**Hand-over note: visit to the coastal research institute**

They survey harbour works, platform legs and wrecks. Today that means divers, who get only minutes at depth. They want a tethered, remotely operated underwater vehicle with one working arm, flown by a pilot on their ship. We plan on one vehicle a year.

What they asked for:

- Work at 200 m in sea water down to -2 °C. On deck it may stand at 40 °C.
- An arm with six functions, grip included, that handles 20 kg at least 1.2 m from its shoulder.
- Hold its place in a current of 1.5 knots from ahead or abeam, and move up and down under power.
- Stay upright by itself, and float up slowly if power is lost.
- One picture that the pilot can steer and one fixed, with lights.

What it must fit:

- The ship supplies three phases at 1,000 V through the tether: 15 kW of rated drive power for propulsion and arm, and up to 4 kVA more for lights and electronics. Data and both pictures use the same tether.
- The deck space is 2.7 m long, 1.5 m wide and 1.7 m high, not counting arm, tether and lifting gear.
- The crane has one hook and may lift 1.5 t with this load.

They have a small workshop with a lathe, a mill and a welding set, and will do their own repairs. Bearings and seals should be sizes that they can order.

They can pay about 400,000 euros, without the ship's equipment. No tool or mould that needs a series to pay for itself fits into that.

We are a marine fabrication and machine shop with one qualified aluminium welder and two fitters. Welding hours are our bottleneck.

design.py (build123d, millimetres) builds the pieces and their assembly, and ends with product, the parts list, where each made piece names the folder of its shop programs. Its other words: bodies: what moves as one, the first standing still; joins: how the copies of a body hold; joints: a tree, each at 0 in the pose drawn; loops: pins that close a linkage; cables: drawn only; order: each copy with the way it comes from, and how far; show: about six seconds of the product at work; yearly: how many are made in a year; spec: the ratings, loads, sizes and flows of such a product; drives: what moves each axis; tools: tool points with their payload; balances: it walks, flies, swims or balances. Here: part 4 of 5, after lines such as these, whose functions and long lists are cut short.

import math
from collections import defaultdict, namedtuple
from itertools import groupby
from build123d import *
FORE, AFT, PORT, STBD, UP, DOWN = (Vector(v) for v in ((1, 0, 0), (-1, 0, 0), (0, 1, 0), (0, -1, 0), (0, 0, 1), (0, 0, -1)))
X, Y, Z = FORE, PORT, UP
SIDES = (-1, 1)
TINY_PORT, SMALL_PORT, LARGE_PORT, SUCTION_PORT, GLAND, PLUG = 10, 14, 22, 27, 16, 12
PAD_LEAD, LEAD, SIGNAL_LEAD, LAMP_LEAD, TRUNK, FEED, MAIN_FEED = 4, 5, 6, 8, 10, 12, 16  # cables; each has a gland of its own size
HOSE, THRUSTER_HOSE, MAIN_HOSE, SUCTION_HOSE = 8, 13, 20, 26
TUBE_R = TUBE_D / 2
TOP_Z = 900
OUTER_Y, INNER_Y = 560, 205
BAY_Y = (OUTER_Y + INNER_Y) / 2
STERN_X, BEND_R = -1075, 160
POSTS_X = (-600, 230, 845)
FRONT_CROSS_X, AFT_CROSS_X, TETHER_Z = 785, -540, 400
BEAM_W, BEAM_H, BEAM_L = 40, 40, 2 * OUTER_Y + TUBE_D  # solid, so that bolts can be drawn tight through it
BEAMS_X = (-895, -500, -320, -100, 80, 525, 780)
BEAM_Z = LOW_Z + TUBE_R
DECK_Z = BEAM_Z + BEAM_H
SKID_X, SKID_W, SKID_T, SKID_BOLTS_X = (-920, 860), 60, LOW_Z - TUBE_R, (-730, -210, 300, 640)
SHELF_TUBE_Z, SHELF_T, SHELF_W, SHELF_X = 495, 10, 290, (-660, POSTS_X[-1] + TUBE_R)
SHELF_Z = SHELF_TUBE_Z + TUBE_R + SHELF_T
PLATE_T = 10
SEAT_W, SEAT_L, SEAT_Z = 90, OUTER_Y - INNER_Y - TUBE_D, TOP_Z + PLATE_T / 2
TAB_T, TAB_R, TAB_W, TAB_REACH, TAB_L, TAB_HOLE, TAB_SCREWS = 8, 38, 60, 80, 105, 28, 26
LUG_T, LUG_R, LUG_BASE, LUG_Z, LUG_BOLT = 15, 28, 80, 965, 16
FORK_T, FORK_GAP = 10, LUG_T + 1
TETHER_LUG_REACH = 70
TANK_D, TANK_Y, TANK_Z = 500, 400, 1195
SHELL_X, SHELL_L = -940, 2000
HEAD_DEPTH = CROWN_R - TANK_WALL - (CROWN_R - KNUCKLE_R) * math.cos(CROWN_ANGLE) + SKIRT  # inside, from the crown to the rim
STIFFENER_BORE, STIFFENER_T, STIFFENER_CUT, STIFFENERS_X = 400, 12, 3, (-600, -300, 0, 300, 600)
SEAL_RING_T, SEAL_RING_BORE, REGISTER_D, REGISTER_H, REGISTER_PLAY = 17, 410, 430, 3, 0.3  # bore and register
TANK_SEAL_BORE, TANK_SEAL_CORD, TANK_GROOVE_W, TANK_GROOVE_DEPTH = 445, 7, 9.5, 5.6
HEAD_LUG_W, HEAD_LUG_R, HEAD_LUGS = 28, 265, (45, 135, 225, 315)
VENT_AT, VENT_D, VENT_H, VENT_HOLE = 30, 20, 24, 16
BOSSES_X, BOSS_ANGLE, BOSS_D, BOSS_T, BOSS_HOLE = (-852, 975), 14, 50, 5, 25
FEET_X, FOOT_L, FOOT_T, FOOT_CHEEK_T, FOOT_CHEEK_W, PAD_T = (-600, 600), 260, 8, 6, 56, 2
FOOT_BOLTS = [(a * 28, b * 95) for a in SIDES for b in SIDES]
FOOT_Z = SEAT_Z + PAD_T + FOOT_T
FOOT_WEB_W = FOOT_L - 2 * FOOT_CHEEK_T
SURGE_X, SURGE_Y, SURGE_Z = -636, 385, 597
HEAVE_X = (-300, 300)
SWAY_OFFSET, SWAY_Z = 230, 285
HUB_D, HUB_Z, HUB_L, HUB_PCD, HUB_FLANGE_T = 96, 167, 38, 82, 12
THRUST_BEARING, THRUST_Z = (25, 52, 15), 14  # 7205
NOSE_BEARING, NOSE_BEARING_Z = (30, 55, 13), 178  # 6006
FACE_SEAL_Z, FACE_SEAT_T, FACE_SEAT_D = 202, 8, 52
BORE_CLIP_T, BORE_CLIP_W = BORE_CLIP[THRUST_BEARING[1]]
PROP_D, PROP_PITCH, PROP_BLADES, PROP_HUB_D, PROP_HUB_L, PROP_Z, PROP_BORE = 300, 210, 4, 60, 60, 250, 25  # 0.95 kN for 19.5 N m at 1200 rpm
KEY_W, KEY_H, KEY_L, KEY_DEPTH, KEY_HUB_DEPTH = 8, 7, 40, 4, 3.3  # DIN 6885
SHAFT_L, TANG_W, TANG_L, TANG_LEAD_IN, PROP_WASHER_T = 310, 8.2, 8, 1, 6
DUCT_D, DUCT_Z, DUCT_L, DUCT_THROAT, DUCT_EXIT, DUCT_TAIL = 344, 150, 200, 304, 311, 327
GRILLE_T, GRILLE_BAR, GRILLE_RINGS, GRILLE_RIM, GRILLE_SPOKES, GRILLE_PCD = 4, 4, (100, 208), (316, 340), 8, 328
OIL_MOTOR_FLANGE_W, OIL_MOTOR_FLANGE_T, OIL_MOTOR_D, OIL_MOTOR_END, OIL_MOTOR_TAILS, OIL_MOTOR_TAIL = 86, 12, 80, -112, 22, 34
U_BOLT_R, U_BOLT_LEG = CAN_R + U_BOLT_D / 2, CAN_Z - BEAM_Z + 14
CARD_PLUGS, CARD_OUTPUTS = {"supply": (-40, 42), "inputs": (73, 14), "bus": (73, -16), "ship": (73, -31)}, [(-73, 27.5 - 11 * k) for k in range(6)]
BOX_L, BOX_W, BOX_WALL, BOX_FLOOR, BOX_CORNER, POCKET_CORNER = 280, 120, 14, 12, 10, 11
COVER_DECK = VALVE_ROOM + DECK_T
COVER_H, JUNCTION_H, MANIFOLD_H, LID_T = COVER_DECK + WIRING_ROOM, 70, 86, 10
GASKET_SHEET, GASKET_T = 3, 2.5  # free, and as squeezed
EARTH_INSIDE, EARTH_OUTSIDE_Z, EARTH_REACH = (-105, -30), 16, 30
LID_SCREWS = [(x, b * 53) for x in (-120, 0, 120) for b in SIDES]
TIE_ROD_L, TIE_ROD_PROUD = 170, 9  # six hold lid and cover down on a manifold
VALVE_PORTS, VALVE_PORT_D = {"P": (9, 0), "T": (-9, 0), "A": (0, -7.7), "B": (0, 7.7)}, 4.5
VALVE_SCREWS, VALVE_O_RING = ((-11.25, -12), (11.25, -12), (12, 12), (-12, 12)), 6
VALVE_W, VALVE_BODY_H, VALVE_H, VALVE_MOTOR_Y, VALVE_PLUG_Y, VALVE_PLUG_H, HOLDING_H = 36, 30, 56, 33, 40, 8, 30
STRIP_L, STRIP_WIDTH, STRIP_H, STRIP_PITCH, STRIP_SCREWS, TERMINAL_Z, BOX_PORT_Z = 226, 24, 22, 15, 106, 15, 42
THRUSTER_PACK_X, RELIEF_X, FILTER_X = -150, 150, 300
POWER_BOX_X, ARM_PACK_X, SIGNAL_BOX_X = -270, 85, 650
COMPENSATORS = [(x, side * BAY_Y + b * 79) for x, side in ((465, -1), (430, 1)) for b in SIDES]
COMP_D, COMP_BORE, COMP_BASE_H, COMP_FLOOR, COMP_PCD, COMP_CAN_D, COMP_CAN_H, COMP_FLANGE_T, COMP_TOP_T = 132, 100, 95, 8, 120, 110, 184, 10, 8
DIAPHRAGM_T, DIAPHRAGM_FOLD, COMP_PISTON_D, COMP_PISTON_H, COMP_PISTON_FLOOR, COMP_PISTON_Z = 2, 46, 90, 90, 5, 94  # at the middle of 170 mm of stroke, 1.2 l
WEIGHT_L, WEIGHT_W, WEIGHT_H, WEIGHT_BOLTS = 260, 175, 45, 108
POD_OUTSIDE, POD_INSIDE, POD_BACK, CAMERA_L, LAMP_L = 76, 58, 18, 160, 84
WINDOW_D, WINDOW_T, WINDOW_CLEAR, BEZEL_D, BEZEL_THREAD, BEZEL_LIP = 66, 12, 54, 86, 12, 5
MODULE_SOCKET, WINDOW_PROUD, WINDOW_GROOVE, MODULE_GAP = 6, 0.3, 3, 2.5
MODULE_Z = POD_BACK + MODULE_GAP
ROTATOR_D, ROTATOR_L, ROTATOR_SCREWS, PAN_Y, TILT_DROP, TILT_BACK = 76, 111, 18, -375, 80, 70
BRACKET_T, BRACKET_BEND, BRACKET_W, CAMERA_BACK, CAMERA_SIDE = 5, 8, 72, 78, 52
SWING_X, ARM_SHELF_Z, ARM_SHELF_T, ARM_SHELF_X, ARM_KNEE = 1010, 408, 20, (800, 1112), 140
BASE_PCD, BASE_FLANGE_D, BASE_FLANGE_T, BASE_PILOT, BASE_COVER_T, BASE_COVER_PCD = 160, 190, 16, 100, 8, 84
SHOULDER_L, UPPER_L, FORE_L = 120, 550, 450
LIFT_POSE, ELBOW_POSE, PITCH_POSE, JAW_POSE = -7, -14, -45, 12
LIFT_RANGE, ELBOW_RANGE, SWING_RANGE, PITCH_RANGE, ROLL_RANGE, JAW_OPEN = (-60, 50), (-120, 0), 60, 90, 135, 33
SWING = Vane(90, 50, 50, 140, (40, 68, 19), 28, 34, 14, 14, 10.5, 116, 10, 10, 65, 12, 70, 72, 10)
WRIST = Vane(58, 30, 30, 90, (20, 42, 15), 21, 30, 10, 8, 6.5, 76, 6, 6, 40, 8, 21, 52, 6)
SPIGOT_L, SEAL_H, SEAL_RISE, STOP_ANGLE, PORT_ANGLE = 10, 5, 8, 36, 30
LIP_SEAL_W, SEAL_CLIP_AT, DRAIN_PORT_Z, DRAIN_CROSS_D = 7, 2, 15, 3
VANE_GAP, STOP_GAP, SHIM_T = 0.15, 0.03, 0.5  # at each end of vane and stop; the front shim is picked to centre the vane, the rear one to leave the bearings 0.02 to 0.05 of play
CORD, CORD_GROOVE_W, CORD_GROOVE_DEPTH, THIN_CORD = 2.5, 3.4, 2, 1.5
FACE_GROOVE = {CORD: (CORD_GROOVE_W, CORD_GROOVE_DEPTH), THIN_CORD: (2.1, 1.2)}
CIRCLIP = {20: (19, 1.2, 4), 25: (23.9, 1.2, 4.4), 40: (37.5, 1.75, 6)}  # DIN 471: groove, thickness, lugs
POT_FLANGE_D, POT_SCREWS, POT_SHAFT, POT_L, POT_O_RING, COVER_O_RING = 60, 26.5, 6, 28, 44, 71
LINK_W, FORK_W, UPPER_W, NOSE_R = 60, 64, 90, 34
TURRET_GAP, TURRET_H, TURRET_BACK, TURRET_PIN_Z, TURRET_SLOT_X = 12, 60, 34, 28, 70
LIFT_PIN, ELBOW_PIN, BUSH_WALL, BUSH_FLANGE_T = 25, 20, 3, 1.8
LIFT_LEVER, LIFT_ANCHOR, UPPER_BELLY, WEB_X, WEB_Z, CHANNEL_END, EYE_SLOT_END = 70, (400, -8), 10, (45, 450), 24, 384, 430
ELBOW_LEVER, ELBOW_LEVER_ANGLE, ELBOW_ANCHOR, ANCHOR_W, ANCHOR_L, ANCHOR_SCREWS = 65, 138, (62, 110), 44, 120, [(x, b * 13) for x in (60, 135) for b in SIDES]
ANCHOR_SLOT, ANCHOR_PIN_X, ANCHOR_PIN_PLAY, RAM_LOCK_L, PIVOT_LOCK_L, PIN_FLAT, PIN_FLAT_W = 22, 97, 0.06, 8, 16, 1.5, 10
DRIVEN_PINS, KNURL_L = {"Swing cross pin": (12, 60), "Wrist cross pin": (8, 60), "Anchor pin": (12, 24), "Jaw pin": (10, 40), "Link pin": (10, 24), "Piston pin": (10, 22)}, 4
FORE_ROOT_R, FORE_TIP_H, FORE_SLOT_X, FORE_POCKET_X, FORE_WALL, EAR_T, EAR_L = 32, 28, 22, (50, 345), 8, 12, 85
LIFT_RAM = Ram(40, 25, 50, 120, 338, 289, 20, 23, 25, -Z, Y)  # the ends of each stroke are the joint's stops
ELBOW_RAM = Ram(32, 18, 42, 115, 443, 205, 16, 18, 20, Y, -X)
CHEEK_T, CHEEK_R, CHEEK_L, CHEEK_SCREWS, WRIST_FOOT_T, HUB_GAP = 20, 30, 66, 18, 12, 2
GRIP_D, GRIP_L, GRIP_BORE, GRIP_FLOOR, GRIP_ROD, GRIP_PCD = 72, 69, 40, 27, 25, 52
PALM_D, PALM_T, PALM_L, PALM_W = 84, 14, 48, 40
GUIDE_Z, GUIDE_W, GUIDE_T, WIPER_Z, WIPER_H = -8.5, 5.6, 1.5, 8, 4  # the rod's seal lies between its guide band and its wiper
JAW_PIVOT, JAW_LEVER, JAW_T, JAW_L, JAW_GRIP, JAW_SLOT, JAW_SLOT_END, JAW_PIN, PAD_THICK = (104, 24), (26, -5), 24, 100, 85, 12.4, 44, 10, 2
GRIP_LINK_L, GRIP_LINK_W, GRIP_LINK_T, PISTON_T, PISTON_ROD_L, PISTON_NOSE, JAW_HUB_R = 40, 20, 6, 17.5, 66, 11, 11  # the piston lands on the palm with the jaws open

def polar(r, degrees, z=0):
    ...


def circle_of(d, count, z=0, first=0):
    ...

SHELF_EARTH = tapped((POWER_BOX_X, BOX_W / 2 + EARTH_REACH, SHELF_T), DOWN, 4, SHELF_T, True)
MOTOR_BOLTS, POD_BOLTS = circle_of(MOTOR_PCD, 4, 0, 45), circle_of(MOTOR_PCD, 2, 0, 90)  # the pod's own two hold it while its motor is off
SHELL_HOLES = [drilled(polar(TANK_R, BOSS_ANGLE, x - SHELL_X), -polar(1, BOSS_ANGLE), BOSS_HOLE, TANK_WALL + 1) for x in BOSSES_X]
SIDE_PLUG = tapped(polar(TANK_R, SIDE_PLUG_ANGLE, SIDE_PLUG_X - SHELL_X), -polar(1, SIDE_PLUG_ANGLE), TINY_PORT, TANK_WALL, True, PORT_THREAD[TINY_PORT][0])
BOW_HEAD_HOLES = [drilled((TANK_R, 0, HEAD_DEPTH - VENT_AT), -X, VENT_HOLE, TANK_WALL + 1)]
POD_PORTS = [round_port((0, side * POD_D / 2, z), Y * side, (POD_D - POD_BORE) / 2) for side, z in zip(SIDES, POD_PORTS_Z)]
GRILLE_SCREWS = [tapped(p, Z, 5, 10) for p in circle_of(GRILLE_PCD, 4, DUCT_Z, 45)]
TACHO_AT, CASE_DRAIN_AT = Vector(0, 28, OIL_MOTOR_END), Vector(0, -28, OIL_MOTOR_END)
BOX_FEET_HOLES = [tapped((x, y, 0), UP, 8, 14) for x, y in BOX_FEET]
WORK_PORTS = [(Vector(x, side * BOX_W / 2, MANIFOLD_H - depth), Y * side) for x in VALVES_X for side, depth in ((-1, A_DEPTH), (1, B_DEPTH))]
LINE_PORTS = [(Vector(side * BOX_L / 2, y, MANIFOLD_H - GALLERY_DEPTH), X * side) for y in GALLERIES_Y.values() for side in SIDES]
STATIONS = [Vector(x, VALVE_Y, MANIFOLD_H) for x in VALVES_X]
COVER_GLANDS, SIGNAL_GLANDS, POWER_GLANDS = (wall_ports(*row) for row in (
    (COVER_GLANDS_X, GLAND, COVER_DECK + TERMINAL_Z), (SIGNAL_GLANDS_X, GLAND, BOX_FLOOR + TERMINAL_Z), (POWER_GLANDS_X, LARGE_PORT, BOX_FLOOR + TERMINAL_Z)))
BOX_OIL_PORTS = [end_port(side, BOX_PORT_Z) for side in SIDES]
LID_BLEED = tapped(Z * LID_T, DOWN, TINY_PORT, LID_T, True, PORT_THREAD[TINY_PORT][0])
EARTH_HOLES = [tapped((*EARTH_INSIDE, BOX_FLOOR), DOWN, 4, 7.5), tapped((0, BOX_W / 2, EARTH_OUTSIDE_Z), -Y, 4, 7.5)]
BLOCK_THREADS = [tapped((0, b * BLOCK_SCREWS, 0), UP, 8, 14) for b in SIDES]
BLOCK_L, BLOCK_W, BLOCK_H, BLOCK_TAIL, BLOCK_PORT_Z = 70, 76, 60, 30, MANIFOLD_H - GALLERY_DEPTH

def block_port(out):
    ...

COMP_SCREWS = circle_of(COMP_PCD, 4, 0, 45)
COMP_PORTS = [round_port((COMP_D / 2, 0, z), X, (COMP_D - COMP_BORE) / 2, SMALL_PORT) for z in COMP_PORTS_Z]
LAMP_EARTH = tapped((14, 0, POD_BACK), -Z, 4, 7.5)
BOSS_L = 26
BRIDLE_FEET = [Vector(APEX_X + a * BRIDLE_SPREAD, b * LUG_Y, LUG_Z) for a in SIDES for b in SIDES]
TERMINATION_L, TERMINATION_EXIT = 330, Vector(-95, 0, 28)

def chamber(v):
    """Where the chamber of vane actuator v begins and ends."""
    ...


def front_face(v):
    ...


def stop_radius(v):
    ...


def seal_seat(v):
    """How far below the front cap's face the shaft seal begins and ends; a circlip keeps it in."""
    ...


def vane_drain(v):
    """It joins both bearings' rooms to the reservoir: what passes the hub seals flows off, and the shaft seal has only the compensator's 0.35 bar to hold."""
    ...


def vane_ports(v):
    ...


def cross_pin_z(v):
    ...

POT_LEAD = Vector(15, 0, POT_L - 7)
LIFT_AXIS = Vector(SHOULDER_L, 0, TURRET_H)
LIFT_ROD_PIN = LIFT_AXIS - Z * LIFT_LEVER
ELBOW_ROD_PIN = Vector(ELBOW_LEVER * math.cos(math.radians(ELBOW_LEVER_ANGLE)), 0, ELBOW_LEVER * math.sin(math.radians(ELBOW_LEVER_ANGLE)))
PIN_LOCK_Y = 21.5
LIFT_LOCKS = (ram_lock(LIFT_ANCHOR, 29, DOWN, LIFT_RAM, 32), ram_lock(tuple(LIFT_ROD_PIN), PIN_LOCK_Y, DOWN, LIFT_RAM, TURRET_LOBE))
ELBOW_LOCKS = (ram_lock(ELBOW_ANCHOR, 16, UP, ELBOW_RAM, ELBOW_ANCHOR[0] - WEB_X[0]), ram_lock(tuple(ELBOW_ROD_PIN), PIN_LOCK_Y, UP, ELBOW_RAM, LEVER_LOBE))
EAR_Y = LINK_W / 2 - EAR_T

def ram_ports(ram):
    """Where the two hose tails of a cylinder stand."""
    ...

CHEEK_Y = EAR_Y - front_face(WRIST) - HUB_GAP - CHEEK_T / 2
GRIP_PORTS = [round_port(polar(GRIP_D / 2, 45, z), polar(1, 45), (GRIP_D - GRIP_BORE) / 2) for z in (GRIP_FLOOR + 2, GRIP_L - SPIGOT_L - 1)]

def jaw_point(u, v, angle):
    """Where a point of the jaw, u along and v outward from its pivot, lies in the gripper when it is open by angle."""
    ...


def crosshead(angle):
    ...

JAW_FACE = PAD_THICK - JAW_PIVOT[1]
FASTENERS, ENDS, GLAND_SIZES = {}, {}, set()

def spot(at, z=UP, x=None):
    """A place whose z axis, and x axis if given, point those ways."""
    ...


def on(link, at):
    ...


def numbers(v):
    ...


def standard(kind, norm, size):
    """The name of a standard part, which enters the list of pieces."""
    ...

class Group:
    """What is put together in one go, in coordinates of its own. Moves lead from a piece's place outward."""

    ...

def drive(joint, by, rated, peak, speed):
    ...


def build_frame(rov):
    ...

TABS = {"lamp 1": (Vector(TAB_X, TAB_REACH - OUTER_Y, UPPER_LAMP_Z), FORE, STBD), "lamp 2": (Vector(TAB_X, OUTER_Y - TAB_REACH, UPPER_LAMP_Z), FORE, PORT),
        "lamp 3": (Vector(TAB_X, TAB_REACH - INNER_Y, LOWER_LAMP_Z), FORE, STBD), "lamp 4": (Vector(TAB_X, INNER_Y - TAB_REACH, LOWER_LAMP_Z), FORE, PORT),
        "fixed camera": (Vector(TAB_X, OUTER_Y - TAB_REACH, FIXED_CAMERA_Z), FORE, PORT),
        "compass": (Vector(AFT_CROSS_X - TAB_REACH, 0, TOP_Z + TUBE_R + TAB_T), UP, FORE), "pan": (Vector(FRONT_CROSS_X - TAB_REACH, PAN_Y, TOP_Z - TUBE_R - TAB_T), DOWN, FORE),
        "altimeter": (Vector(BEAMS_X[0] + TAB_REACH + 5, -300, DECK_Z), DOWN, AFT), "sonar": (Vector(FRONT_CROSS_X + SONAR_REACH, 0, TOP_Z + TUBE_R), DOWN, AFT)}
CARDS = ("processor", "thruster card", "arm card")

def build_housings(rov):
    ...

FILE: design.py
def build_thruster(rov, name, base, hand, moves, motor_moves, screw_moves=()):
    body = f"{name} propeller"
    pod, rotor = Group(f"{name} thruster", base), Group(f"{name} shaft", base, body)
    housing = pod.put("Thruster housing", Location())
    shaft = rotor.put("Propeller shaft", Location())
    for k in (1, 0):
        rotor.unit(Pos(0, 0, THRUST_Z + k * THRUST_BEARING[2]), [-Z * 60], ("Thrust bearing inner ring", body, {"press": shaft}), ("Thrust bearing outer ring", "frame", {}))
    rotor.put("Circlip 25", Pos(0, 0, THRUST_Z - CIRCLIP[25][1]), -Z * 30, snap=shaft)
    pod.mount(rotor, -Z * (SHAFT_L + 10))
    pod.put("Bore circlip 52", Pos(0, 0, THRUST_Z - BORE_CLIP_T), -Z * 40, snap=housing)
    pod.unit(Pos(0, 0, NOSE_BEARING_Z), [Z * 140], ("Nose bearing inner ring", body, {"press": shaft}), ("Nose bearing outer ring", "frame", {"press": housing}))
    pod.unit(Pos(0, 0, FACE_SEAL_Z), [Z * 130], ("Face seal head", body, {"press": shaft}), ("Face seal seat", "frame", {}), ("Face seal cup", "frame", {"press": housing}))
    pod.put("Bore circlip 55", Pos(0, 0, FACE_SEAL_Z + FACE_SEAT_T), Z * 120, snap=housing)
    for port, way in zip(POD_PORTS, ("in", "out")):  # one line of compensating oil runs through all six, and ends at the port surge thruster
        pod.fit_port("" if (name, way) == ("surge port", "out") else f"{name} oil {way}", port)
    duct = Group(f"{name} duct", base)
    duct.put("Duct", Location())
    if name.startswith("heave"):
        duct.put("Grille", Pos(0, 0, DUCT_Z - GRILLE_T), -Z * 30)
        duct.screws(5, 12, [hole.at - Z * GRILLE_T for hole in GRILLE_SCREWS], -Z)
    pod.mount(duct, Z * 170)
    pod.screws(6, 50, circle_of(HUB_PCD, 4, HUB_Z + HUB_L, 45), Z)
    pod.put("Propeller key", spot((PROP_BORE / 2 - KEY_DEPTH, 0, PROP_Z), X, Z), X * 20, Z * 120, body=body, press=shaft)
    pod.put("Right propeller" if hand > 0 else "Left propeller", Pos(0, 0, PROP_Z), Z * 150, body=body)
    pod.put("Propeller washer", Pos(0, 0, PROP_Z + PROP_HUB_L / 2), Z * 80, body=body)
    pod.nuts(16, [Z * (PROP_Z + PROP_HUB_L / 2 + PROP_WASHER_T)], Z, Z * 80, body=body)
    rov.mount(pod, *moves)
    rov.screws(8, 25, [pod.point(p - Z * PLATE_T) for p in POD_BOLTS], pod.way(-Z), then=screw_moves)
    motor = Group(f"{name} motor", base)
    case, turning = motor.unit(Location(), [], ("Thruster motor", "frame", {}), ("Thruster motor rotor", body, {}))
    motor.o_ring(THRUST_BEARING[1] - 2 * CORD_GROOVE_DEPTH, CORD, Pos(0, 0, 5 + CORD_GROOVE_W / 2), Z * 30)
    rov.mount(motor, *motor_moves)
    rov.screws(8, 35, [pod.point(p - Z * (PLATE_T + OIL_MOTOR_FLANGE_T)) for p in MOTOR_BOLTS], pod.way(-Z), then=screw_moves)
    for port, side in zip("AB", SIDES):
        pod.end(f"{name} {port}", (side * OIL_MOTOR_TAILS, 0, OIL_MOTOR_END - OIL_MOTOR_TAIL), -Z)
    pod.end(f"{name} drain", CASE_DRAIN_AT - Z * OIL_MOTOR_TAIL, -Z)
    pod.end(f"{name} tachometer", TACHO_AT - Z * 14, -Z)
    pod.joint(name, "frame", body, Z * PROP_Z, Z)
    drive(name, [case, turning], 24, 26, 7200)  # 12 cm3 a turn at 140 bar, 1200 rpm


THRUSTERS = ("surge starboard", "surge port", "sway aft", "heave aft", "heave fore", "sway fore")


def build_stern_thrusters(rov):
    build_thruster(rov, "sway aft", spot((POSTS_X[0] - SWAY_OFFSET, INNER_Y + TUBE_R, SWAY_Z), STBD, FORE), -1, [STBD * 12, UP * 14, STBD * 900], [PORT * 400])
    for name, side in zip(THRUSTERS, SIDES):
        build_thruster(rov, name, spot((SURGE_X, side * SURGE_Y, SURGE_Z), AFT, PORT), side, [AFT * 12, Y * side * 400], [FORE * 110, UP * 420])


def build_inner_thrusters(rov):
    build_thruster(rov, "sway fore", spot((POSTS_X[1] + SWAY_OFFSET, -INNER_Y - TUBE_R, SWAY_Z), PORT, FORE), 1, [PORT * 58.5, UP * 410, AFT * 1800], [STBD * 60, FORE * 600], [STBD * 140, FORE * 600])
    for name, x, hand in zip(("heave fore", "heave aft"), reversed(HEAVE_X), SIDES):
        build_thruster(rov, name, spot((x, 0, TOP_Z + TUBE_R), DOWN, FORE), hand, [DOWN * 62, AFT * (x + 1350)], [UP * 120])


def stand(rov, group, holes, *moves):
    """Sets a unit on a shelf and screws it from below."""
    rov.mount(group, *(moves or [UP * 450]))
    rov.screws(8, 20, [group.point(hole.at) - Z * SHELF_T for hole in holes], DOWN)


def fit_glands(box, holes, leads, z=0):
    """Each cable, given by its name and size, runs straight through its gland to the terminal strip."""
    for hole, lead in zip(holes, leads):
        if lead:
            box.gland(lead[0], hole.d, hole.at + Z * z, -hole.along, (BOX_W - STRIP_WIDTH) / 2, lead[1])
        else:
            box.plug(hole.d, hole.at + Z * z, -hole.along)


def fit_strip(box, z):
    box.put("Terminal strip", Pos(0, 0, z), UP * 70)
    box.screws(4, 12, [(b * STRIP_SCREWS, 0, z + 6) for b in SIDES], UP)


def fit_gasket(box, z):
    box.put("Box gasket", Pos(0, 0, z - (GASKET_SHEET - GASKET_T) / 2), UP * 100)


def fit_lid(box, z):
    """Returns the seats of its screws or nuts."""
    fit_gasket(box, z)
    box.put("Box lid", Pos(0, 0, z + GASKET_T), UP * 20)
    box.plug(TINY_PORT, LID_BLEED.at + Z * (z + GASKET_T), UP)
    return [Vector(x, y, z + GASKET_T + LID_T) for x, y in LID_SCREWS]

def build_valve_pack(rov, name, base, stack, users, lines, leads):
    """On each station stands a stack of valves, named from the manifold up."""
    pack, cover = Group(name, base), MANIFOLD_H + GASKET_T
    pack.put("Manifold", Location())
    rise = HOLDING_H * (len(stack) - 1)
    for user, station in zip(users, STATIONS):
        for k, piece in enumerate(stack):
            valve = Group(f"{user} {piece.lower()}", base * Pos(station + Z * (k * HOLDING_H)))
            valve.put(piece, Location())
            valve.put_all(standard("O-ring", "ORING", f"{VALVE_O_RING}x{THIN_CORD}"), [Pos(*p, FACE_GROOVE[THIN_CORD][1] / 2) for p in VALVE_PORTS.values()], DOWN * 10)
            pack.mount(valve, UP * 90)
        pack.end(f"{user} plug", station + (0, VALVE_PLUG_Y, rise + VALVE_H + VALVE_PLUG_H), UP)
        pack.end(f"{user} terminal", (STRIP_PITCH * round(0.9 * station.X / STRIP_PITCH), 0, cover + COVER_DECK + STRIP_H), UP)
    pack.screws(5, rise + VALVE_BODY_H + 10, [station + (*p, rise + VALVE_BODY_H) for station in STATIONS for p in VALVE_SCREWS], UP)
    fit_gasket(pack, MANIFOLD_H)
    pack.put("Valve cover", Pos(0, 0, cover), UP * 110)
    fit_strip(pack, cover + COVER_DECK)
    fit_glands(pack, COVER_GLANDS, leads, cover)
    seats = fit_lid(pack, cover + COVER_H)
    pack.screws(6, TIE_ROD_L, [at + Z * TIE_ROD_PROUD for at in seats], UP, kind=("Tie rod", "ROD"))
    pack.nuts(6, seats, UP)
    for (at, out), port in zip(WORK_PORTS, [f"{user} valve {line}" for user in users for line in "AB"]):
        pack.stud(port, SMALL_PORT, at, out)
    for (at, out), line in zip(LINE_PORTS, lines):
        pack.stud(line, LARGE_PORT, at, out) if line else pack.plug(LARGE_PORT, at, out)
    for hole, port in zip(BOX_OIL_PORTS, ("out", "in")):
        pack.stud(f"{name} oil {port}", SMALL_PORT, hole.at + Z * cover, -hole.along)
    stand(rov, pack, BOX_FEET_HOLES)


def build_junction_box(rov, piece, base, holes, leads, *moves):
    box = Group(piece.lower(), base)
    box.put(piece, Location())
    fit_strip(box, BOX_FLOOR)
    fit_glands(box, holes, leads)
    for hole, way in zip(BOX_OIL_PORTS, ("out", "in")):
        box.stud(f"{box.name} oil {way}", SMALL_PORT, hole.at, -hole.along)
    box.earth(f"{box.name} earth", EARTH_HOLES[0])
    box.end(f"{box.name} earth terminal", (-6 * STRIP_PITCH - 6, -8, BOX_FLOOR + EARTH_OUTSIDE_Z), -X)
    if piece == "Power box":
        box.earth("box bond", EARTH_HOLES[1])
    box.screws(6, 25, fit_lid(box, JUNCTION_H), UP)
    stand(rov, box, BOX_FEET_HOLES, *moves)


ARM_AXES = ("swing", "lift", "elbow", "pitch", "roll", "grip")
LAMPS = [name for name in TABS if "lamp" in name]


def build_shelves(rov):
    starboard, port = (lambda x: Pos(x, -BAY_Y, SHELF_Z)), (lambda x: Pos(x, BAY_Y, SHELF_Z))
    tachometers, sensors = [(f"{name} tachometer lead", SIGNAL_LEAD) for name in THRUSTERS], [(f"{name} sensor lead", LEAD) for name in ARM_AXES[:5]]
    build_valve_pack(rov, "thruster pack", starboard(THRUSTER_PACK_X), ["Thruster valve"], THRUSTERS, ("pressure in", "pressure on", "return in", "return out"),
                     [*tachometers[:2], ("thruster pack trunk", TRUNK), ("oil sensor lead", SIGNAL_LEAD), *tachometers[2:]])
    build_valve_pack(rov, "arm pack", port(ARM_PACK_X), ["Holding valve", "Arm valve"], ARM_AXES, ("", "arm pressure", "", "arm return"),
                     [*sensors[:4], ("arm pack trunk", TRUNK), sensors[4], ("upper pad lead", PAD_LEAD), ("lower pad lead", PAD_LEAD)])
    build_junction_box(rov, "Power box", port(POWER_BOX_X), POWER_GLANDS, (("motor feed", MAIN_FEED), ("transformer feed", FEED), ("tether feed", MAIN_FEED), ("data feed", FEED)))
    rov.earth("frame bond", SHELF_EARTH._replace(at=SHELF_EARTH.at + (0, BAY_Y, SHELF_Z - SHELF_T)))
    sizes = {"trunk": TRUNK, "lamps": TRUNK, **dict.fromkeys(LAMPS, LAMP_LEAD)}
    build_junction_box(rov, "Signal box", port(SIGNAL_BOX_X), SIGNAL_GLANDS, [name and (f"{name} lead", sizes.get(name, SIGNAL_LEAD)) for name in (
        "altimeter", "compass", "pan", "tilt", "pilot camera", "lamp 1", "lamp 3", "trunk", "lamps", "", "sonar", "lamp 4", "fixed camera", "lamp 2")], UP * 5, FORE * 400)
    for piece, x, outs in (("Relief valve", RELIEF_X, {"relief in": -X, "relief out": X, "relief return": DOWN}), ("Oil filter", FILTER_X, {"filter in": X, "filter out": -X})):
        unit = Group(piece.lower(), spot((x, -BAY_Y, SHELF_Z), UP, PORT))
        unit.put(piece, Location())
        if piece == "Relief valve":
            unit.put("Accumulator", Pos(0, 0, BLOCK_H), UP * 30)
        for name, out in outs.items():
            unit.end(name, block_port(out) + out * BLOCK_TAIL, out)
        stand(rov, unit, BLOCK_THREADS)
    for k, (x, y) in enumerate(COMPENSATORS):
        unit = Group(f"compensator {k + 1}", spot((x, y, SHELF_Z), UP, AFT))
        unit.put("Compensator base", Location())
        unit.fit_port(unit.name, COMP_PORTS[0])
        for piece, (_, seat, *_) in zip(("Fill coupling", "Vent valve"), COMP_PORTS[1:]):
            unit.put(piece, spot(seat.at, X), X * 24)
        unit.put("Rolling diaphragm", Pos(0, 0, COMP_BASE_H), UP * 30)
        unit.put("Compensator piston", Pos(0, 0, COMP_PISTON_Z), UP * 50)
        unit.put("Compensator spring", Pos(0, 0, COMP_PISTON_Z + COMP_PISTON_FLOOR), UP * 60)
        unit.put("Compensator can", Pos(0, 0, COMP_BASE_H + DIAPHRAGM_T), UP * 200)
        rov.mount(unit, UP * 450)
        rov.screws(5, 120, [unit.point(p + Z * (COMP_BASE_H + DIAPHRAGM_T + COMP_FLANGE_T)) for p in COMP_SCREWS], UP)


def build_pod(name, base, housing, length, module, window, body="frame"):
    pod = Group(name, base, body)
    pod.put(housing, Location())
    if name in LAMPS:
        pod.earth(f"{name} earth", LAMP_EARTH)
        pod.end(f"{name} earth core", (LAMP_LEAD / 2, 0, POD_BACK + 5), X)
    pod.put("Module spring", Pos(0, 0, POD_BACK - 0.2), Z * length)
    pod.put(module, Pos(0, 0, MODULE_Z), Z * length)
    pod.o_ring(WINDOW_D + 2 * (CORD_GROOVE_DEPTH - CORD), CORD, Pos(0, 0, length - WINDOW_GROOVE - CORD_GROOVE_W / 2), Z * 30)
    pod.put(window, Pos(0, 0, length + WINDOW_PROUD - WINDOW_T), Z * 30)
    pod.put("Bezel", Pos(0, 0, length - BEZEL_THREAD), Z * 30)
    pod.gland(name, GLAND, Vector(), -Z, MODULE_Z + MODULE_SOCKET)
    return pod


def back_screws(group, base, thickness, body=None, then=()):
    local = group.base.inverse() * base
    group.screws(6, 16, [on(local, (0, b * TAB_SCREWS, -thickness)) for b in SIDES], on(local, -Z) - local.position, body, then=then)


def build_instruments(rov, names):
    for name in names:
        at, out, root = TABS[name]
        base = spot(at, out, root)
        if name == "pan":
            build_pan_and_tilt(rov, base)
        elif name in LAMPS:
            rov.mount(build_pod(name, base, "Lamp housing", LAMP_L, "Halogen lamp", "Lamp window"), out * 60)
        elif "camera" in name:
            rov.mount(build_pod(name, base, "Camera housing", CAMERA_L, "Camera module", "Camera window"), out * 60)
        else:
            rov.put(name.capitalize(), base, *([out * (BOSS_L + 5), PORT * 130, FORE * 400] if name == "sonar" else [out * 60]))
            rov.end(name, at - out * BOSS_L, -out)
        back_screws(rov, base, TAB_T, then=[AFT * 10, root * -90, FORE * 200] if out == FORE else [])


def build_pan_and_tilt(rov, base):
    head = Group("pan and tilt head", base)
    pan = [head.place("Rotator", Location()), head.place("Rotator output", Rot(0, 0, 90), "pan head")]
    head.step(pan, [])
    head.end("pan", -Z * BOSS_L, -Z)
    head.joint("pan", "frame", "pan head", Z * ROTATOR_L, -Z, (-90, 90))  # the rotators' limit switches end the travel of pan and tilt
    yoke = spot(Z * ROTATOR_L, Z, Y)
    head.put("Pan bracket", yoke, Z * 30, body="pan head")
    head.screws(6, 16, [(b * ROTATOR_SCREWS, 0, ROTATOR_L + BRACKET_T) for b in SIDES], Z, "pan head")
    tilt_base = base * yoke * spot((TILT_BACK, 0, TILT_DROP), -X, Z)
    tilt = Group("tilt head", tilt_base, "pilot camera")
    turning = [tilt.place("Rotator", Location(), "pan head"), tilt.place("Rotator output", Rot(0, 0, 90))]
    tilt.step(turning, [])
    tilt.end("tilt", -Z * BOSS_L, -Z, "pan head")
    aft = (tilt_base.inverse() * Pos(tilt_base.position + AFT)).position
    cradle = spot(Z * ROTATOR_L, Z, aft)
    tilt.put("Camera bracket", cradle, Z * 30)
    tilt.screws(6, 16, [(b * ROTATOR_SCREWS, 0, ROTATOR_L + BRACKET_T) for b in SIDES], Z)
    camera_base = tilt_base * cradle * spot((CAMERA_BACK, 0, CAMERA_SIDE), -X, Z)
    tilt.mount(build_pod("pilot camera", camera_base, "Camera housing", CAMERA_L, "Camera module", "Camera window", "pilot camera"), -aft * 40, Z * 100)
    back_screws(tilt, camera_base, BRACKET_T)
    tilt.joint("tilt", "pan head", "pilot camera", Z * ROTATOR_L, Z, (-60, 60))
    head.mount(tilt, -Y * 40, Z * 100)
    back_screws(head, tilt_base, BRACKET_T, "pan head")
    rov.mount(head, DOWN * 30, PORT * 400, FORE * 400)
    drive("pan", pan, 20, 30, 15)
    drive("tilt", turning, 20, 30, 15)


def fit_sensor(group, name, at, fixed, turning, slot, sealed=False):
    """A potentiometer whose coupling stands in the slot of a shaft or pin, and which is zeroed by turning its flange; on an actuator that shuts the bearing's room."""
    out = (at * Pos(Z)).position - at.position
    sensor = Group(f"{name} sensor", group.base * at, fixed)
    sensor.step([sensor.place("Potentiometer", Location()), sensor.place("Potentiometer shaft", at.inverse() * spot(at.position, out, slot), turning)], [])
    if sealed:
        sensor.o_ring(POT_O_RING, THIN_CORD, Pos(0, 0, FACE_GROOVE[THIN_CORD][1] / 2), -Z * 20)
    group.mount(sensor, out * 30)
    group.screws(3, 10, [(at * Pos(0, b * POT_SCREWS, 4)).position for b in SIDES], out, fixed)
    lead = (at * Pos(POT_LEAD + X * 9)).position
    group.end(f"{name} sensor", lead, (at * Pos(POT_LEAD + X * 10)).position - lead, fixed)


def build_vane_actuator(name, v, base, fixed, turning, angle=0):
    """Ring, vane shaft, stop, caps, seals, bearings and potentiometer; returns the group, its ring and its shaft."""
    size, (d, _, width), (low, high), front = "Swing" if v is SWING else "Wrist", v.bearing, chamber(v), front_face(v)
    unit, spin = Group(f"{name} actuator", base, fixed), Rot(0, 0, angle)
    caps, cap_names = [], ("Swing base", "Swing cap") if v is SWING else ("Wrist rear cap", "Wrist front cap")
    for piece, at, flange in zip(cap_names, (Location(), spot(Z * front, -Z)), (v.rear, v.front)):
        cap = Group(f"{name} {piece.lower()}", base * at, fixed)
        cap.copy = cap.put(piece, Location())
        cap.o_ring(v.bore - 2 * CORD_GROOVE_DEPTH, CORD, Pos(0, 0, flange + 3 + CORD_GROOVE_W / 2), Z * 20)
        cap.put(f"{size} hub seal", Pos(0, 0, flange + v.spigot - SEAL_H), Z * 20)
        caps.append(cap)
    caps[1].fit_port(f"{name} drain", vane_drain(v))
    unit.mount(caps[0])
    unit.put(f"{size} stop dowel", Pos(stop_radius(v), 0, (low + high - v.dowel_l) / 2), Z * 30, press=caps[0].copy)
    stop_at = Pos(0, 0, low + STOP_GAP)
    unit.put("Pitch stop" if name == "pitch" else f"{size} stop", stop_at, Z * (v.length + 20))  # its ends and back are bedded in anaerobic sealant
    unit.put(f"{size} stop seal", stop_at, -X * 6, Z * (v.length + 20))
    rotor = Group(f"{name} vane shaft", base * spin, turning)
    shaft = rotor.put(f"{size} shaft", Location())
    rotor.put(f"{size} vane seal", Location(), -X * 20)
    unit.mount(rotor, Z * 120)
    ring = unit.put(f"{size} ring", Pos(0, 0, v.rear), Z * (front + v.out))
    unit.mount(caps[1], Z * (v.out + 60))
    for cap, z, out in ((caps[0], v.rear, -Z), (caps[1], high + v.spigot, Z)):
        unit.unit(spot(Z * z, out), [out * (v.out + 50)], (f"{size} bearing inner ring", turning, {"press": shaft}), (f"{size} bearing outer ring", fixed, {"press": cap.copy}))
        unit.put(f"Shim {d}", spot(Z * z + out * width, out), out * (v.out + 30), body=turning)
        unit.put(f"Circlip {d}", spot(Z * z + out * (width + SHIM_T), out), out * (v.out + 30), body=turning, snap=shaft)
    unit.put(f"Lip seal {d}", spot(Z * (front - seal_seat(v)[0]), -Z), Z * (v.out + 20), press=caps[1].copy)
    unit.put(f"Bore circlip {v.seal}", spot(Z * (front - SEAL_CLIP_AT), -Z), Z * (v.out + 20), snap=caps[1].copy)
    if v is SWING:
        unit.screws(v.screw, 130, circle_of(v.pcd, 6, front), Z)
        cover = Group("bearing cover", base)
        cover.put("Bearing cover", Location())
        cover.o_ring(COVER_O_RING, THIN_CORD, Pos(0, 0, -FACE_GROOVE[THIN_CORD][1] / 2), Z * 20)
        unit.mount(cover, -Z * 30)
        unit.screws(5, 16, circle_of(BASE_COVER_PCD, 3, -BASE_COVER_T, 30), -Z)
    fit_sensor(unit, name, spot(-Z * BASE_COVER_T, -Z, Y) if v is SWING else spot((0, 0, 0), -Z), fixed, turning, polar(1, angle), True)
    for way, (face, thread, _) in zip("AB", vane_ports(v)):
        unit.stud(f"{name} {way}", TINY_PORT, thread.at + Z * v.rear, -face.along)
    return unit, ring, shaft


def fit_pivot(arm, name, size, d, at, link, inner, outer, lock):
    """A pivot's pin, locked in the inner link, and its potentiometer on the upper arm's cheek."""
    arm.put(f"{size} pin", link * spot(at, Y, lock), STBD * 110, body=inner)
    out, seat = on(link, lock) - link.position, Vector(at) + Y * PIN_LOCK_Y + lock * (d / 2 - PIN_FLAT + PIVOT_LOCK_L)
    arm.put(standard("Set screw", "ISO4026", f"M8x{PIVOT_LOCK_L}"), link * spot(seat, lock), out * 40, body=inner)
    fit_sensor(arm, name, outer, "upper arm", inner, out)


def fit_ram(arm, name, ram, rear, front, moves, carrier, driven, pins):
    """A cylinder between two pins; the first is on its carrier, the second on the link that it moves."""
    way, length = (front - rear).normalized(), (front - rear).length
    ram_group = Group(name, Plane(origin=rear, x_dir=way, z_dir=way.cross(Y) * math.copysign(1, way.X)).location)
    piece = f"{name.capitalize()} cylinder"
    halves = [ram_group.place(f"{piece} barrel", Location(), f"{name} barrel"), ram_group.place(f"{piece} rod", Pos(length - ram.closed, 0, 0), f"{name} rod")]
    ram_group.step(halves, [])
    for half, part, x in zip(halves, ("barrel", "rod"), (0, length)):
        ram_group.put(f"Eye bush {ram.pin}", spot(X * x, Y), Y * 40, body=f"{name} {part}", press=half)
    arm.mount(ram_group, *moves)
    for at, part, (body, link, lock) in zip((rear, front), ("barrel", "rod"), pins):
        seat = link * spot(lock.at + lock.along * (lock.depth - 1 + PIN_FLAT - RAM_LOCK_L), -lock.along)
        out = on(seat, Z) - seat.position
        arm.put(f"{name.capitalize()} {part} pin", spot(at, Y, out), STBD * 110, body=body)
        arm.put(standard("Set screw", "ISO4026", f"M6x{RAM_LOCK_L}"), seat, out * 36, body=body)
    for port, at in zip("AB", ram_ports(ram)):
        ram_group.end(f"{name} {port}", at + ram.tails * 18, ram.tails, f"{name} barrel")
    arm.joint(f"{name} barrel", carrier, f"{name} barrel", rear, STBD, (-25, 25))
    arm.joint(f"{name} stroke", f"{name} barrel", f"{name} rod", front, way, (ram.closed - length, ram.closed + ram.stroke - length), "slide")
    arm.loop(f"{name} rod", driven, front, Y)
    return halves


def build_gripper(base):
    hand, palm, piston_z = Group("gripper", base, "hand"), Group("palm", base, "hand"), crosshead(JAW_POSE) - PISTON_ROD_L
    cylinder = hand.put("Gripper cylinder", Location())
    piston = Group("piston", base * Pos(0, 0, piston_z), "piston")
    ram = piston.put("Gripper piston", Location())
    piston.o_ring(GRIP_BORE - 2 * CORD_GROOVE_DEPTH, CORD, Pos(0, 0, 4.3 + CORD_GROOVE_W / 2), -Z * 20)
    hand.mount(piston, Z * 60)
    fork = palm.put("Palm", Pos(0, 0, GRIP_L))
    palm.o_ring(GRIP_BORE - 2 * CORD_GROOVE_DEPTH, CORD, Pos(0, 0, GRIP_L - 4.5 + CORD_GROOVE_W / 2), -Z * 20)
    palm.put("Rod seal", spot(Z * (GRIP_L + SEAL_H + 0.5), -Z), -Z * 30, press=fork)  # all three are folded to go into their grooves
    palm.put("Guide band", Pos(0, 0, GRIP_L + GUIDE_Z + 0.05), -Z * 20)
    palm.put("Rod wiper", Pos(0, 0, GRIP_L + WIPER_Z), Z * 50, press=fork)
    hand.mount(palm, Z * 70)
    hand.screws(5, 25, circle_of(GRIP_PCD, 4, GRIP_L + PALM_T), Z)
    centre, pin, pivot = Z * crosshead(JAW_POSE), jaw_point(*JAW_LEVER, JAW_POSE), jaw_point(0, 0, 0)
    hand.joint("grip", "hand", "piston", centre, Z, (crosshead(0) - centre.Z, crosshead(JAW_OPEN) - centre.Z), "slide")
    for name, turned_by in (("upper", 0), ("lower", 180)):
        side, jaw_at = Group(f"{name} finger", base * Rot(0, 0, turned_by), f"{name} jaw"), spot(pivot, Y, jaw_point(1, 0, JAW_POSE) - pivot)
        jaw = side.put("Jaw", jaw_at)
        side.put("Touch pad", jaw_at, -X * 20, glue=jaw)
        side.put("Gripper link", spot(centre + Y * 0.1, Y, pin - centre), (centre - pin) * 2, body=f"{name} link")
        side.pin("Link pin", pin, Y, jaw)
        hand.mount(side, (Rot(0, 0, turned_by) * Pos(30, 0, 60)).position)
        hand.pin("Jaw pin", (Rot(0, 0, turned_by) * Pos(pivot)).position, Y, fork)
        side.joint(f"{name} jaw", "hand", f"{name} jaw", pivot, Y, (-JAW_POSE - 1, JAW_OPEN - JAW_POSE + 1))
        side.joint(f"{name} link", "piston", f"{name} link", centre, Y, (-15, 30))
        side.loop(f"{name} link", f"{name} jaw", pin, Y)
        side.end(f"{name} pad", jaw_point(JAW_GRIP - 8, JAW_FACE - 1, JAW_POSE) + Y * (JAW_T / 2 - 1), Y)
    hand.pin("Piston pin", centre, Y, ram, 50, "piston")
    for way, port in zip("AB", GRIP_PORTS):
        hand.fit_port(f"grip {way}", port)
    drive("grip", [cylinder, ram], 9600, 10700, 7)  # 40 bore, 25 rod, 140 bar: 1.2 kN and 50 mm/s at the jaws
    return hand, cylinder


TURRET_AT = Pos(SWING_X, 0, ARM_SHELF_Z + front_face(SWING) + TURRET_GAP)
UPPER_AT = TURRET_AT * Pos(LIFT_AXIS) * Rot(0, -LIFT_POSE, 0)
FORE_AT = UPPER_AT * Pos(UPPER_L, 0, 0) * Rot(0, -ELBOW_POSE, 0)
WRIST_AT = FORE_AT * Pos(FORE_L, 0, 0) * Rot(0, -PITCH_POSE, 0)
ROLL_AT = WRIST_AT * spot((CHEEK_L + WRIST_FOOT_T, 0, 0), X, Z)
HAND_AT = ROLL_AT * Pos(0, 0, front_face(WRIST) + HUB_GAP)


def build_arm():
    arm = Group("arm")
    swing, ring, shaft = build_vane_actuator("swing", SWING, spot((SWING_X, 0, ARM_SHELF_Z), UP, AFT), "frame", "turret")
    arm.mount(swing)
    turret = arm.put("Turret", TURRET_AT, UP * 80, body="turret")
    arm.pin("Swing cross pin", on(TURRET_AT, Z * TURRET_PIN_Z), STBD, turret, body="turret")
    arm.joint("swing", "frame", "turret", TURRET_AT.position, UP, (-SWING_RANGE, SWING_RANGE))
    drive("swing", [ring, shaft], 400, 440, 30)

    upper = Group("upper arm", UPPER_AT, "upper arm")
    link = upper.put("Upper arm", Location())
    for piece, x, out in (("Shoulder bush", 0, -X), ("Elbow bush", UPPER_L, X)):
        for side in SIDES:
            upper.put(piece, spot((x, side * FORK_W / 2, 0), Y * side), -Y * side * 16, out * 80, press=link)
    upper.put("Anchor pin", spot((ANCHOR_PIN_X, 0, WEB_Z + DRIVEN_PINS["Anchor pin"][1]), DOWN), DOWN * 110, press=link)
    upper.put("Cylinder anchor", Location(), UP * 30)
    upper.screws(8, 25, [(x, y, WEB_Z) for x, y in ANCHOR_SCREWS], DOWN)
    arm.mount(upper, upper.way(X * 120))
    fit_pivot(arm, "lift", "Shoulder", LIFT_PIN, LIFT_AXIS, TURRET_AT, "turret", UPPER_AT * spot(Y * (UPPER_W / 2), Y, Z), UP)
    arm.joint("lift", "turret", "upper arm", UPPER_AT.position, STBD, [limit - LIFT_POSE for limit in LIFT_RANGE])
    rear, front = on(UPPER_AT, (LIFT_ANCHOR[0], 0, LIFT_ANCHOR[1])), on(TURRET_AT, LIFT_ROD_PIN)
    pins = (("upper arm", UPPER_AT, LIFT_LOCKS[0]), ("turret", TURRET_AT, LIFT_LOCKS[1]))
    drive("lift", fit_ram(arm, "lift", LIFT_RAM, rear, front, [upper.way(DOWN * 90), STBD * 200], "upper arm", "turret", pins), 600, 690, 30)  # 1230 N m in the middle of the range

    arm.put("Forearm", FORE_AT, upper.way(X * 140), body="forearm")
    fit_pivot(arm, "elbow", "Elbow", ELBOW_PIN, Vector(), FORE_AT, "forearm", UPPER_AT * spot((UPPER_L, UPPER_W / 2, 0), Y, Z), DOWN)
    arm.joint("elbow", "upper arm", "forearm", FORE_AT.position, STBD, [limit - ELBOW_POSE for limit in ELBOW_RANGE])
    rear, front = on(UPPER_AT, (ELBOW_ANCHOR[0], 0, ELBOW_ANCHOR[1])), on(FORE_AT, ELBOW_ROD_PIN)
    pins = (("upper arm", UPPER_AT, ELBOW_LOCKS[0]), ("forearm", FORE_AT, ELBOW_LOCKS[1]))
    # The lever changes: 500 N m in the middle of the range, 375 as drawn, 275 with the arm straight and 230 fully bent; one rating stands for all
    drive("elbow", fit_ram(arm, "elbow", ELBOW_RAM, rear, front, [UP * 80], "upper arm", "forearm", pins), 300, 360, 40)

    pitch, ring, shaft = build_vane_actuator("pitch", WRIST, FORE_AT * spot((FORE_L, EAR_Y, 0), -Y, -X), "forearm", "wrist", PITCH_POSE)
    arm.mount(pitch, STBD * 60)
    arm.screws(WRIST.screw, 100, [pitch.point(p) for p in circle_of(WRIST.pcd, 6, -EAR_T)], PORT, "forearm")
    arm.joint("wrist pitch", "forearm", "wrist", WRIST_AT.position, STBD, (-PITCH_RANGE - PITCH_POSE, PITCH_RANGE - PITCH_POSE))
    drive("wrist pitch", [ring, shaft], 100, 115, 60)

    wrist = Group("wrist", ROLL_AT, "wrist")
    roll, ring, shaft = build_vane_actuator("roll", WRIST, ROLL_AT, "wrist", "hand")
    wrist.mount(roll)
    wrist.put("Wrist foot", Pos(0, 0, -WRIST_FOOT_T), -Z * 50)
    wrist.screws(WRIST.screw, 100, circle_of(WRIST.pcd, 6, -WRIST_FOOT_T), -Z)
    cheek = wrist.put("Wrist cheek", ROLL_AT.inverse() * WRIST_AT * spot(Y * (CHEEK_Y + CHEEK_T / 2), -Y, X), -Z * 30)
    wrist.screws(8, 25, [(b * CHEEK_SCREWS, -CHEEK_Y, 0) for b in SIDES], Z)
    hand, cylinder = build_gripper(HAND_AT)
    wrist.mount(hand, Z * 40)
    wrist.pin("Wrist cross pin", Z * cross_pin_z(WRIST), -Y, cylinder, body="hand")
    wrist.joint("wrist roll", "wrist", "hand", Z * front_face(WRIST), Z, (-ROLL_RANGE, ROLL_RANGE))
    drive("wrist roll", [ring, shaft], 50, 115, 90)
    arm.mount(wrist, STBD * 150)
    arm.pin("Wrist cross pin", on(WRIST_AT, Y * CHEEK_Y), on(WRIST_AT, Z) - WRIST_AT.position, cheek, body="wrist")
    return arm


def build_tank(rov, name, y):
    """Shell, rings and stern head are welded; the bow head is bolted on an O-ring, between flanges that are faced after welding."""
    base, joint = spot((SHELL_X, y, TANK_Z), FORE, UP), SHELL_L + SEAL_RING_T
    tank, lid = Group(name, base), Group(f"{name} bow head", base * spot(Z * (joint + SEAL_RING_T + HEAD_DEPTH), -Z))
    shell = tank.put("Tank shell", Location())
    for x in STIFFENERS_X:
        tank.put("Stiffening ring", Pos(0, 0, x - SHELL_X - STIFFENER_T / 2), Z * (SHELL_L + SHELL_X - x + 30), weld=shell)
    bosses = [tank.put("Test boss", spot(hole.at, -hole.along), -hole.along * 30, weld=shell) for hole in SHELL_HOLES]
    tank.put("Seal ring", Pos(0, 0, SHELL_L), Z * 40, weld=shell)
    tank.put("Stern head", Pos(0, 0, -HEAD_DEPTH), -Z * 40, weld=shell)
    head = lid.put("Bow head", Location())
    lid.put("Head ring", Pos(0, 0, HEAD_DEPTH), Z * 40, weld=head)
    lid.put("Vent boss", spot(BOW_HEAD_HOLES[0].at, X), X * 30, weld=head)
    for x in FEET_X:
        foot = Group(f"{name} foot {FEET_X.index(x) + 1}", Pos(x, y, FOOT_Z))
        sole = foot.put("Foot plate", Pos(0, 0, -FOOT_T))
        web = foot.put("Foot web", spot((-FOOT_T / 2, 0, 0), FORE, PORT), UP * 30, weld=[sole, shell])
        for side in SIDES:
            foot.put("Foot cheek", spot((0, side * FOOT_WEB_W / 2, 0), Y * side, -X * side), Y * side * 30, weld=[sole, web])
        tank.mount(foot, -X * 100)
    for hole in SHELL_HOLES:
        tank.plug(PLUG, hole.at - hole.along * BOSS_T, -hole.along)
    tank.plug(SIDE_PLUG.d, SIDE_PLUG.at, -SIDE_PLUG.along)
    lid.plug(PLUG, BOW_HEAD_HOLES[0].at + X * VENT_H, X)
    tank.o_ring(TANK_SEAL_BORE, TANK_SEAL_CORD, Pos(0, 0, joint - TANK_GROOVE_DEPTH / 2), Z * 30)
    tank.mount(lid, Z * 40)
    tank.bolts(8, 50, [polar(HEAD_LUG_R, angle, SHELL_L) for angle in HEAD_LUGS], -Z)
    tank.nuts(8, [polar(HEAD_LUG_R, angle, joint + SEAL_RING_T) for angle in HEAD_LUGS], Z)
    rov.put_all("Foot pad", [Pos(x, y, SEAT_Z) for x in FEET_X], UP * 60)
    rov.mount(tank, UP * 100)
    for x in FEET_X:
        rov.bolts(12, 40, [(x + u, y + v, SEAT_Z - PLATE_T) for u, v in FOOT_BOLTS], DOWN)
        for side in SIDES:
            rov.nuts(12, [(x + u, y + v, FOOT_Z) for u, v in FOOT_BOLTS if u * side > 0], UP, UP * 21,
                     *([X * side * 600] if x * side > 0 else [X * side * 110, DOWN * 110, Y * math.copysign(400, y)]))


# Lead hangs under the beams, and brings the centre of mass under the centre of buoyancy: beam, bay, and whether a second slab lies on top
TRIM = ((BEAMS_X[4], BAY_Y, 0), (BEAMS_X[5], BAY_Y, 1), (BEAMS_X[6], BAY_Y, 0), (BEAMS_X[6], 0, 0), (BEAMS_X[6], -BAY_Y, 0))


def build_rigging(rov):
    rov.put("Tether termination", Pos(STERN_X - TETHER_LUG_REACH, 0, TETHER_Z), AFT * 80)
    rov.end("tether", Vector(STERN_X - TETHER_LUG_REACH, 0, TETHER_Z) + TERMINATION_EXIT + UP * 22, UP)
    rov.put("Bridle", Location(), UP * 100)
    half = FORK_GAP / 2 + FORK_T
    for at, out in (*[(foot, STBD * math.copysign(1, foot.Y)) for foot in BRIDLE_FEET], (Vector(STERN_X - TETHER_LUG_REACH, 0, TETHER_Z), STBD)):
        rov.bolts(LUG_BOLT, 60, [at + out * half], out)
        rov.nuts(LUG_BOLT, [at - out * half], -out)


def build_trim(rov):
    for x, y, second in TRIM:
        seats = [Vector(x, y + b * WEIGHT_BOLTS, BEAM_Z - WEIGHT_H) for b in SIDES]
        if second:
            rov.put("Trim weight", Pos(x, y, DECK_Z), UP * 20, FORE * 600)
        rov.put("Trim weight", Pos(x, y, BEAM_Z - WEIGHT_H), DOWN * 60)
        rov.bolts(10, 150 if second else 100, seats, DOWN)
        rov.nuts(10, [at + Z * (BEAM_H + (1 + second) * WEIGHT_H) for at in seats], UP)


def build_anodes(rov, beams, y):
    """The paint is taken off the beam under each."""
    for x in beams:
        for side in SIDES:
            rov.put("Anode", Pos(x, side * y, DECK_Z), UP * 110, Y * side * 600)
        rov.nuts(10, [(x, side * y, BEAM_Z) for side in SIDES], DOWN)


def build_skids(rov):
    for side in SIDES:
        y = side * OUTER_Y
        rov.put("Skid", Pos(0, y, 0), Y * side * 100)
        rov.screws(8, 80, [(x, y, 0) for x in SKID_BOLTS_X], DOWN, kind=("Countersunk screw", "ISO10642"))
        rov.nuts(8, [(x, y, BEAM_Z) for x in SKID_BOLTS_X], UP)


ROV = Group("HR-01")
build_frame(ROV)
build_anodes(ROV, BEAMS_X[2:5:2], U_BOLT_R)
build_trim(ROV)
build_stern_thrusters(ROV)
build_shelves(ROV)
build_housings(ROV)
build_inner_thrusters(ROV)
build_anodes(ROV, BEAMS_X[::6], BAY_Y + U_BOLT_R)
build_instruments(ROV, [name for name in TABS if name != "sonar"])
ROV.mount(build_arm(), UP * 50, FORE * 300)
AFT_SEAT, *BASE_SEATS = [p + (SWING_X, 0, ARM_SHELF_Z + BASE_FLANGE_T) for p in circle_of(BASE_PCD, 6, 0, 180)]
ROV.screws(12, 35, [AFT_SEAT], UP, then=[UP * 300, PORT * 100, UP * 1000])  # the sonar's tab is above it
ROV.screws(12, 35, BASE_SEATS, UP)
build_instruments(ROV, ["sonar"])
build_rigging(ROV)
for tank_name, tank_y in (("starboard tank", -TANK_Y), ("port tank", TANK_Y)):
    build_tank(ROV, tank_name, tank_y)
build_skids(ROV)


# ---------------------------------------------------------------- Hoses and cables

CABLES = []
LOOP = None  # between two stretches the cable hangs free


def bend_radius(d):
    return min(4 * d, 3 * d + 10)


def resolve(way):
    """Bodies and points of a way. A name is an end, or a gland on the way; a number is a straight length beside it; three numbers are a corner on the frame."""
    for k, item in enumerate(way):
        if isinstance(item, str):
            if k in (0, len(way) - 1):
                yield ENDS[item][:2]
        elif isinstance(item, (int, float)):
            before = isinstance(way[k + 1], str)
            body, at, out = ENDS[way[k + 1 if before else k - 1]]
            yield body, at + out * (item if before or k == 1 else -item)
        else:
            yield ("frame", Vector(item)) if item and len(item) == 3 else item

def lay(d, *way):
    """A hose or cable that is tied along straights and round corners; its straps aren't drawn"""
    through = []
    for free, stretch in groupby(resolve(way), lambda node: node is LOOP):
        if not free:
            bodies, points = zip(*stretch)
            ways = [(b - a).normalized() for a, b in zip(points, points[1:])]
            for body, point, before, after in zip(bodies, points, ways[:1] + ways, ways + ways[-1:]):
                tangent = bend_radius(d) * (after - before).length / (after + before).length
                for at, heading in ((point - before * tangent, before), (point + after * tangent, after)):
                    if not through or (at - through[-1][1]).length > 1:
                        through.append((body, at, heading))
    CABLES.append({"d": d, "finish": "black rubber", "through": [[body, [round(c, 2) for c in at], numbers(heading)] for body, at, heading in through]})


def point_on(body, link):
    return lambda *at: (body, on(link, at))


upper, fore, hand = point_on("upper arm", UPPER_AT), point_on("forearm", FORE_AT), point_on("hand", HAND_AT * spot((0, 0, 0), X, Z))
RIBBON_Z, LANE = SHELF_TUBE_Z + TUBE_R + 5, 9


def over_shoulder(y):
    """All that feeds the arm lies side by side on the bow's cross tube, and rises in a loop over the turret."""
    return (POSTS_X[2] + 25, y, RIBBON_Z), (POSTS_X[2] + 35, y, RIBBON_Z + 50), LOOP


def along_upper_arm(y, z):
    return upper(30 + z, y, 30 + z), upper(70 + z, y, z)


def over_elbow(y, row):
    z = 39 + LANE * row
    return *along_upper_arm(y, z), upper(527 - 7 * row, y, z), upper(535 - 7 * row, y, z + 27), LOOP


def down_to_forearm(y, row):
    z = 40 + LANE * row
    return fore(200 + LANE * row, y, z + 34), fore(204 + LANE * row, y, z)


def over_wrist(y, row):
    z = 40 + LANE * row
    return *down_to_forearm(y, row), fore(425 - 3 * row, y, z), fore(465 - 5 * row, y, z + 32), LOOP


def leads_over_elbow(y, row):
    z = 37 + 6 * row
    return *along_upper_arm(y, z), upper(520 - 5 * row, y, z), upper(530 - 5 * row, y, z + 25), LOOP


def leads_along_forearm(y):
    return fore(176, y, 62), fore(178, y, 34), fore(385, y, 34), fore(440, y, 78), LOOP


def along_hand(y, side):
    return hand(40, y, 110), hand(45, y, 49), hand(70, y, 49), hand(90, y + 10 * side, 49), LOOP, 6


# Each line's diameter, place in the ribbon, and way along the arm
ARM_LINES = {
    "lift B": (HOSE, -117, (*along_upper_arm(-57, 39), LOOP, 4)),
    "lift A": (HOSE, -106, (*along_upper_arm(-57, 48), upper(290, -57, 40), LOOP, 4)),
    "pitch B": (HOSE, -92, (*over_elbow(-46, 0), fore(186, -37, 70), fore(190, -37, 10), fore(300, -37, -44), 22)),
    "roll B": (HOSE, -81, (*over_elbow(-46, 1), *over_wrist(-26, 1), 35)),
    "grip A": (HOSE, -70, (*over_elbow(-46, 2), *over_wrist(-26, 2), 70)),
    "pitch drain": (HOSE, -59, (*over_elbow(-46, 3), *down_to_forearm(-35, 3), 30)),
    "pitch A": (HOSE, -48, (*over_elbow(-37, 0), *down_to_forearm(-28, 0), 11)),
    "roll A": (HOSE, -37, (*over_elbow(-37, 1), *over_wrist(-6, 1), 35)),
    "grip B": (HOSE, -26, (*over_elbow(-37, 2), *over_wrist(-15, 2), 75)),
    "roll drain": (HOSE, -15, (*over_elbow(-37, 3), *over_wrist(-6, 3), 70)),
    "upper pad": (PAD_LEAD, 10, (*leads_over_elbow(34, 1), *leads_along_forearm(13), *along_hand(-4, -1))),
    "roll sensor": (LEAD, 0, (*leads_over_elbow(34, 0), *leads_along_forearm(4), 35)),
    "lower pad": (PAD_LEAD, 20, (*leads_over_elbow(40, 0), *leads_along_forearm(19), *along_hand(10, 1))),
    "pitch sensor": (LEAD, 30, (*leads_over_elbow(40, 1), fore(177, 34, 62), fore(180, 34, 0), 40)),
    "elbow sensor": (LEAD, 40, (*along_upper_arm(46, 40), upper(480, 48, 42), 22)),
    "elbow A": (HOSE, 50, (upper(8, 57, 146), upper(20, 56, 128), LOOP, 4)),
    "elbow B": (HOSE, 60, (upper(70, 68, 100), upper(90, 66, 84), LOOP, 4)),
    "lift sensor": (LEAD, 70, (upper(-8, 80, 88), upper(-6, 78, 70), LOOP, 4)),
}
# The pilot camera's and the tilt unit's leads hang from beside the pan unit
PAN_X = FRONT_CROSS_X - TAB_REACH
HEAD_LINES = {
    "tilt": ((PAN_X - 8, PAN_Y - 46, 835), (PAN_X - 24, PAN_Y - 66, 835), LOOP, 4),
    "pilot camera": ((PAN_X - 26, PAN_Y - 39, 830), (PAN_X - 48, PAN_Y - 52, 830), LOOP, 52),
}


def fan_out(fan, card, plugs):
    """A trunk's cores, from its end to the plugs of a card; the pictures have coaxial ones."""
    for plug in plugs:
        lay(3, fan, ("frame", ENDS[fan][1] + DOWN * 2), LOOP, 2, f"{card} {plug}")


fan_out("processor fan", "processor", ("inputs", 0, 1, 3, "camera 1", "camera 2", "sonar"))
fan_out("data fan", "processor", ("ship", "video 1", "video 2", "sonar line"))
for card_name in CARDS[1:]:
    fan_out(f"{card_name} fan", card_name, ("inputs", *range(len(CARD_OUTPUTS))))
for user in (*THRUSTERS, *ARM_AXES):  # each force motor's twin lead rises from its plug through the cover's deck
    lay(3, f"{user} plug", ENDS[f"{user} terminal"][1].Z - ENDS[f"{user} plug"][1].Z + 13, 13, f"{user} terminal")
for start, screw in (("power box earth terminal", "power box earth"), ("box bond", "frame bond"), ("signal box earth terminal", "signal box earth")):
    lay(3, start, EARTH_OUTSIDE_Z - 4, screw)
for lamp in LAMPS:
    lay(2, f"{lamp} earth core", f"{lamp} earth")
ONWARD = {**{name: (f"{name} ribbon", *over_shoulder(y), *way, name) for name, (_, y, way) in ARM_LINES.items()}, **{name: (f"{name} drop", *way, name) for name, way in HEAD_LINES.items()}}
ENDS.update({f"{name} ribbon": ("frame", Vector(POSTS_X[2] - 25, y, RIBBON_Z), AFT) for name, (_, y, _) in ARM_LINES.items()})
ENDS.update({f"{name} drop": ("frame", Vector(way[0]) + UP * 25, UP) for name, way in HEAD_LINES.items()})

# Pressure, return, suction and drain
lay(MAIN_HOSE, "filter out", 71, 71, "relief in")
lay(MAIN_HOSE, "relief out", 72, (-13, -246, 548), (-349, -234, 547), (-519, -348, 548), 7, "pressure in")
lay(MAIN_HOSE, "return out", 20, (107, -445, 543), (155, -604, 560), (208, -527, 439), (283, -510, 387), 43, "reservoir return")
lay(SUCTION_HOSE, "reservoir suction", 71, (290, -319, 315), (290, -104, 466), 85, "pump suction")
lay(MAIN_HOSE, "relief return", 49, (406, -627, 309), 42, "reservoir relief")
lay(MAIN_HOSE, "pump pressure", 121, (258, -162, 490), 76, "filter in")
lay(MAIN_HOSE, "pressure on", 83, (121, 37, 647), (201, 237, 656), 272, "arm pressure")
lay(MAIN_HOSE, "arm return", 128, (387, 410, 695), (-139, -105, 777), 160, "return in")
lay(THRUSTER_HOSE, "pump drain", 49, (194, -61, 415), (194, -225, 415), (237, -241, 360), 49, "reservoir drain")

# Case drains
lay(HOSE, "surge starboard drain", 20, (-401, -417, 513), (-299, -419, 508), (71, -423, 503), (210, -429, 321), 31, "reservoir surge starboard drain")
lay(HOSE, "surge port drain", 16, (-415, 323, 609), (-184, 128, 503), (-152, 95, 476), (80, -122, 282), 64, "reservoir surge port drain")
